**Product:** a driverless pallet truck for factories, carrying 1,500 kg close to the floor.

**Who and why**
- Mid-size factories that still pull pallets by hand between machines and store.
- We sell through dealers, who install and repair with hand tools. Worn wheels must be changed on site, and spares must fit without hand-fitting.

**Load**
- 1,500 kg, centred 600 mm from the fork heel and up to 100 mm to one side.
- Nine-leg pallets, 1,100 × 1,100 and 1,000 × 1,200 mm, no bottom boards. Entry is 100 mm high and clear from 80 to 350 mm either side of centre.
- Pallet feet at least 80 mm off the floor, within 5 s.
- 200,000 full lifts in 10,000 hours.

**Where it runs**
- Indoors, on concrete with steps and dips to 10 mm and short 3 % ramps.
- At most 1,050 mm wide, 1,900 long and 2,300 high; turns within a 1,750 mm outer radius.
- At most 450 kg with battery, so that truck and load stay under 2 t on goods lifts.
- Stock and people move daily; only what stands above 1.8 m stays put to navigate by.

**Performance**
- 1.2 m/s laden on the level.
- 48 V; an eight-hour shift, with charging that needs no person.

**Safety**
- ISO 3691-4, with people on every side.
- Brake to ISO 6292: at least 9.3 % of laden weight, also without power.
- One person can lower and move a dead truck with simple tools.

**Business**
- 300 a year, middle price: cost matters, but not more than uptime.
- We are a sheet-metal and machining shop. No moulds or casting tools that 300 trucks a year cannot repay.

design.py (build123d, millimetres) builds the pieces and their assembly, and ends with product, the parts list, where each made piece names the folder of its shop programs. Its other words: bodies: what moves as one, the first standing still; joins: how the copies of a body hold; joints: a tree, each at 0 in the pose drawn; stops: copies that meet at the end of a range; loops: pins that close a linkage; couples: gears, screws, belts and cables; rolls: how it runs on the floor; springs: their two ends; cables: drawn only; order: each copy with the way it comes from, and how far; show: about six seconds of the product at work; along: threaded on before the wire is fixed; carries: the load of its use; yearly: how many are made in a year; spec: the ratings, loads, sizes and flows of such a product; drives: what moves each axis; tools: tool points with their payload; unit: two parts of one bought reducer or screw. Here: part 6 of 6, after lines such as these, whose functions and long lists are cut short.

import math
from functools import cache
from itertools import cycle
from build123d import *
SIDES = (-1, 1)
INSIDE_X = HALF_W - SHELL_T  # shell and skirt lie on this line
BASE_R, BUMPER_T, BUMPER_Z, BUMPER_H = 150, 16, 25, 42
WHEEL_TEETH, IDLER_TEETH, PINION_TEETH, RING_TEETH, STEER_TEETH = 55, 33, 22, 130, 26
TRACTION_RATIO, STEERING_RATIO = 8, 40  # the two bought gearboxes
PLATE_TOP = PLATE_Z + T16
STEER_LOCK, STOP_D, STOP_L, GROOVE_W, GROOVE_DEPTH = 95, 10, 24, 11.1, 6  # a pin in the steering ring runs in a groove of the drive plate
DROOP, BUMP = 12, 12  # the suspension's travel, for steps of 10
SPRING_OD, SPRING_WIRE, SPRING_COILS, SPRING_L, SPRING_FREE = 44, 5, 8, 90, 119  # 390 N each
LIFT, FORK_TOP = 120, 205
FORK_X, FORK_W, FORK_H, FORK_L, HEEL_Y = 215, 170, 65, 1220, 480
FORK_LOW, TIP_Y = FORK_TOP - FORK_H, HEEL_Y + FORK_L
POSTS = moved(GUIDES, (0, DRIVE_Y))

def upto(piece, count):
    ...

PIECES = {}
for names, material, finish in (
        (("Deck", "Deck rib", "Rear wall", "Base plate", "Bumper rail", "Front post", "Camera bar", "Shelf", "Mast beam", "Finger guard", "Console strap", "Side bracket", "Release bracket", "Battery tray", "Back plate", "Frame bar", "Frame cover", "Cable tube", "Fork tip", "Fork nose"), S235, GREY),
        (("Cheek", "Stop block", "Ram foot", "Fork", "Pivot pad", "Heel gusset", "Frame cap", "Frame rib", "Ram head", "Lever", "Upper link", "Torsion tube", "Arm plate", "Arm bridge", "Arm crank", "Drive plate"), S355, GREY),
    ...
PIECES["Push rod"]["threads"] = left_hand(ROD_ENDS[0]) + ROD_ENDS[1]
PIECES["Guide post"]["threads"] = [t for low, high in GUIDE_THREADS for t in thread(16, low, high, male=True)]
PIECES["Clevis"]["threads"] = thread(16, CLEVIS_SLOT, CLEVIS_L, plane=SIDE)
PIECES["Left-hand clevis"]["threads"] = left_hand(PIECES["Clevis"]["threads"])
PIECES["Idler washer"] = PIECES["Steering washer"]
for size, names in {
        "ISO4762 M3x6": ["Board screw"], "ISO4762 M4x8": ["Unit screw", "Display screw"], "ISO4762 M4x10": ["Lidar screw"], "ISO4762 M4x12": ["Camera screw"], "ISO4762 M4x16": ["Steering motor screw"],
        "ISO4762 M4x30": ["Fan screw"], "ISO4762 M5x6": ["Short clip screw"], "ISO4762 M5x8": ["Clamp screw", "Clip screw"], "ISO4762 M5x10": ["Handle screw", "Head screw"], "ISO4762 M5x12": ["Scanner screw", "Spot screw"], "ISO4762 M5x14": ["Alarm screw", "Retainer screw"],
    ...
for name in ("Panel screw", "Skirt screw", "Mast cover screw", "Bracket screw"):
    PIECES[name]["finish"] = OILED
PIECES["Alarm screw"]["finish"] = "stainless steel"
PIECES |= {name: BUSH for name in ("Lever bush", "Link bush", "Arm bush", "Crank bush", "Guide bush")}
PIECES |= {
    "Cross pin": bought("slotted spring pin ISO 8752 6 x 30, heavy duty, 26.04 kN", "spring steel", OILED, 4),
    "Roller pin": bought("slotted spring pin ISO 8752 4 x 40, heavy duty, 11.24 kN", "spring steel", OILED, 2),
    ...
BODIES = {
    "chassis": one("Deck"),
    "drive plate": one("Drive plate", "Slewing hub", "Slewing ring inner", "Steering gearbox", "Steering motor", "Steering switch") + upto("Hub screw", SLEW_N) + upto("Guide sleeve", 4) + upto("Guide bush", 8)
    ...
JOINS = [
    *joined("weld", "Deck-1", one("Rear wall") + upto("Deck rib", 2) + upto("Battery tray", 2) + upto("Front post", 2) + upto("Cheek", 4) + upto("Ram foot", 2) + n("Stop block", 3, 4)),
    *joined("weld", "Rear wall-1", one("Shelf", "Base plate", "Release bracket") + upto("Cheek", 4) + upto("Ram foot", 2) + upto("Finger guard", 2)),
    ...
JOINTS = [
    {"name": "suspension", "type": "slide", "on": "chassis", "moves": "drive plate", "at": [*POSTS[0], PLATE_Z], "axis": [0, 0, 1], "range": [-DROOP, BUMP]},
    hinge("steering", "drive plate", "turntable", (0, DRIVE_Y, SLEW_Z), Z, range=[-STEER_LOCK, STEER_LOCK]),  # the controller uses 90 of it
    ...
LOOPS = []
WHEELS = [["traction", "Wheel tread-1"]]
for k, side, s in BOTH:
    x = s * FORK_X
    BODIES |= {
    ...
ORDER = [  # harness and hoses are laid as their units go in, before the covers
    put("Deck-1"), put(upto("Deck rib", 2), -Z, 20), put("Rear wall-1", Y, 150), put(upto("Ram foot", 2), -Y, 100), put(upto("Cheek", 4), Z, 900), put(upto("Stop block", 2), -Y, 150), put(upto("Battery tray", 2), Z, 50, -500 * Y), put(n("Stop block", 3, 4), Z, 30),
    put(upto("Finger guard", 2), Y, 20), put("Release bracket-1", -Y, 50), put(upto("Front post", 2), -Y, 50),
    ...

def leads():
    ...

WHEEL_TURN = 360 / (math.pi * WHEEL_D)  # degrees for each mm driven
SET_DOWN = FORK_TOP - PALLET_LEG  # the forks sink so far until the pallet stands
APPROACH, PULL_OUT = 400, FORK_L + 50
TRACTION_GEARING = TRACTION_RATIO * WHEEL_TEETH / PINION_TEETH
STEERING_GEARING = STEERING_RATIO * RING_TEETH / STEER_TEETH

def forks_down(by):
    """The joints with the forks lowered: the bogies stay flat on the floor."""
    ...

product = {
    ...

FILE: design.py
    "pieces": PIECES,
    "bodies": BODIES,
    "joins": JOINS,
    "joints": JOINTS,
    "loops": LOOPS,
    "stops": [{"joint": "suspension", "at": -DROOP, "between": ["Guide bush-5", "Guide post-1"]}, {"joint": "suspension", "at": BUMP, "between": ["Guide bush-1", "Spring cap-1"]},
              {"joint": "lift", "at": -LIFT, "between": ["Upper link-1", "Stop block-1"]}, {"joint": "lift", "at": 0, "between": ["Cylinder rod-1", "Cylinder barrel-1"]},
              *[{"joint": "steering", "at": s * STEER_LOCK, "between": ["Steering stop-1", "Drive plate-1"]} for s in SIDES]],
    "couples": [
        {"follows": "idler", "drive": "traction", "ratio": -WHEEL_TEETH / IDLER_TEETH, "between": ["Idler gear-1", "Wheel gear-1"]},
        {"follows": "drive pinion", "drive": "idler", "ratio": -IDLER_TEETH / PINION_TEETH, "between": ["Drive pinion-1", "Idler gear-1"]},
        {"follows": "traction rotor", "drive": "drive pinion", "ratio": TRACTION_RATIO, "between": ["Traction gearbox input-1", "Traction gearbox output-1"], "unit": True},
        {"follows": "steering pinion", "drive": "steering", "ratio": -RING_TEETH / STEER_TEETH, "between": ["Steering pinion-1", "Steering ring-1"]},
        {"follows": "steering rotor", "drive": "steering pinion", "ratio": STEERING_RATIO, "between": ["Steering gearbox input-1", "Steering gearbox output-1"], "unit": True}],
    "springs": [{"copy": f"Spring-{k}", "from": ["drive plate", [*p, PLATE_TOP]], "to": ["chassis", [*p, PLATE_TOP + SPRING_L]]} for k, p in enumerate(POSTS, 1)],
    "drives": [
        {"joint": "traction", "by": ["Traction motor-1", "Traction rotor-1"], "rated": round(3.18 * TRACTION_GEARING * 0.9), "peak": 170, "speed": 18000 / TRACTION_GEARING, "brake": True},
        {"joint": "steering", "by": ["Steering motor-1", "Steering rotor-1"], "rated": round(0.64 * STEERING_GEARING * 0.85), "peak": 200, "speed": 18000 / STEERING_GEARING},
        {"joint": "lift", "by": ["Cylinder barrel-1", "Cylinder rod-1"], "rated": 18800, "peak": 21300, "speed": 30, "brake": True}],  # 150 and 170 bar; no brake holds the load, but the check valve
    "tools": [{"on": "Fork-1", "at": [0, HEEL_Y + 600, FORK_TOP], "payload_kg": 1500}],
    "rolls": {"along": [0, -1, 0], "wheels": WHEELS, "driven_by": "traction"},
    "carries": [{"on": upto("Fork", 2), "newtons": 14700}],
    # 48 V: battery (46 Ah, 100 A), 63 A fuse beside it, isolator, main contactor, 16 mm2 cores; each minus core returns by the traction drive's terminals.
    #   The precharge unit bridges the main contactor for a second before it closes, and fills the drives' capacitors with 2.3 A at most.
    #   Two cores join the charging contacts to the pack's switched charge port, so the contacts are dead until the truck has docked.
    #   Traction motor (25 A, 75 A peak), its encoder and its brake (24 V, 1 A): traction drive (80 A peak), by the orange, the green and the black loop.
    #   Steering motor (6 A, 18 A peak), its encoder and the steering switch: 20 A fuse, steering drive (20 A peak), a lead each.
    #   Pump motor (22 A): 30 A fuse, 6 mm2 cores, pump contactor, whose coil is in series with the motor's thermal switch.
    # 24 V, 10 A: converter, fed by a 20 A fuse ahead of the main contactor, and switched on by the left selector. It supplies controller, output board,
    #   safety controller, Ethernet switch and the logic of both drives, which so stays alive in any stop; and these supply their sensors.
    #   Output board (3.5 A in all), a two-core lead each: fan, voice alarm, spotlight, signal lamps, light strips, start lamp; and, on plugs that fit
    #   nowhere else and through relay contacts of the safety controller, the pump contactor's coil and the lowering valve.
    #   The controller drives the display; it has the lift switches and the pallet sensor from the safety controller, by Ethernet.
    #   Ethernet switch, green leads with power: controller, safety controller, navigation scanner, three cameras, wireless client; from that, a coaxial lead to each aerial.
    #   CAN, blue leads: battery, controller, output board, steering drive, traction drive.
    # Safety controller (ISO 3691-4), two channels. Inputs, a lead each: three scanners, bumper edge, two stop buttons, two fork-tip sensors, two lift switches (PL d), pallet sensor, start button,
    #   mode selector, pendant socket, both safety encoders by way of their drives, and the main contactor's mirror contact; that of the pump contactor shares its coil's lead.
    #   Outputs: main contactor, precharge unit, pump contactor, lowering valve, and the drives' stop, brake and torque-off inputs, which run on to the steering drive in the CAN lead.
    #   It picks the scanners' fields by speed, direction, steering angle and fork height; a warning field slows the truck, by Ethernet to the controller.
    #   Forks up: the rear scanner looks under the forks; with a pallet on them, its field leaves out the nine legs. Only so may the truck travel; forks first, at 0.3 m/s.
    #   Forks down: it looks through the back plate's slot and over the forks. The truck may only enter or leave a pallet, straight and at 0.3 m/s, for 2 m by the safety encoder;
    #   the field shortens as the pallet comes nearer, and the tip sensors guard its inside. Between the two switches the rear field is off, the brake set and the torque off.
    #   A protective field or a tip sensor stops the truck on its motor, then sets the brake and takes the torque off (SS1); the main contactor stays shut.
    #   A stop button or the bumper does the same, and then opens the main contactor. Only the start button resets that, and only if both mirror contacts are closed.
    #   Recovery: with the selector on manual, a pendant on the console's right side drives the truck at 0.1 m/s; its enabling switch bridges bumper and fields, but no stop button.
    #   Without power, the hatch gives the valve's knob, which lowers the forks, and the handle whose cable lifts the brake's lever.
    #   With the console panel off, a 10 mm socket on a 600 mm bar turns the steering motor's shaft end from above.
    # Hood, panel and mast part at the keyed plugs in which their leads end.
    # Oil: tank, strainer, pump, check valve, lower hose, burst valve, cylinder; back by lowering valve and flow regulator. The upper hose drains the rod's side.
    #   Behind the check valve, a branch feeds both pressure cylinders. The pump runs on for 0.3 s after the upper lift switch, and the piston's bypass valve spills what is over.
    #   So the lift never stalls at its end and the line has only the load's pressure: about 12 bar empty, where 40 would lift the castors. Oil that a bump drives out of the pressure cylinders goes the same way.
    "cables": list(leads()),
    "order": ORDER,
    "show": [
        {"light": True, "move": {"traction": APPROACH * WHEEL_TURN}, "seconds": 1},
        *[{"move": forks_down(SET_DOWN * k / 3), "seconds": 0.4, "steady": True} for k in (1, 2, 3)],
        {"move": {"traction": (APPROACH + PULL_OUT) * WHEEL_TURN, "pallet": PULL_OUT}, "seconds": 1.8},
        {"move": {"steering": 90}, "seconds": 0.7}, {"move": {"steering": -45}, "seconds": 0.9}, {"move": {"steering": 0}, "seconds": 0.4}],
    "spec": {"size": [2 * (INSIDE_X + BUMPER_T), TIP_Y + BUMPER_T, 2048], "grams": 390000, "volts": 48, "run_hours": 8,
             "loads": [{"in": "Cylinder barrel-1", "bar": 170}, {"joint": "traction", "newton_metres": 240}, {"joint": "steering", "newton_metres": 200}]},
}
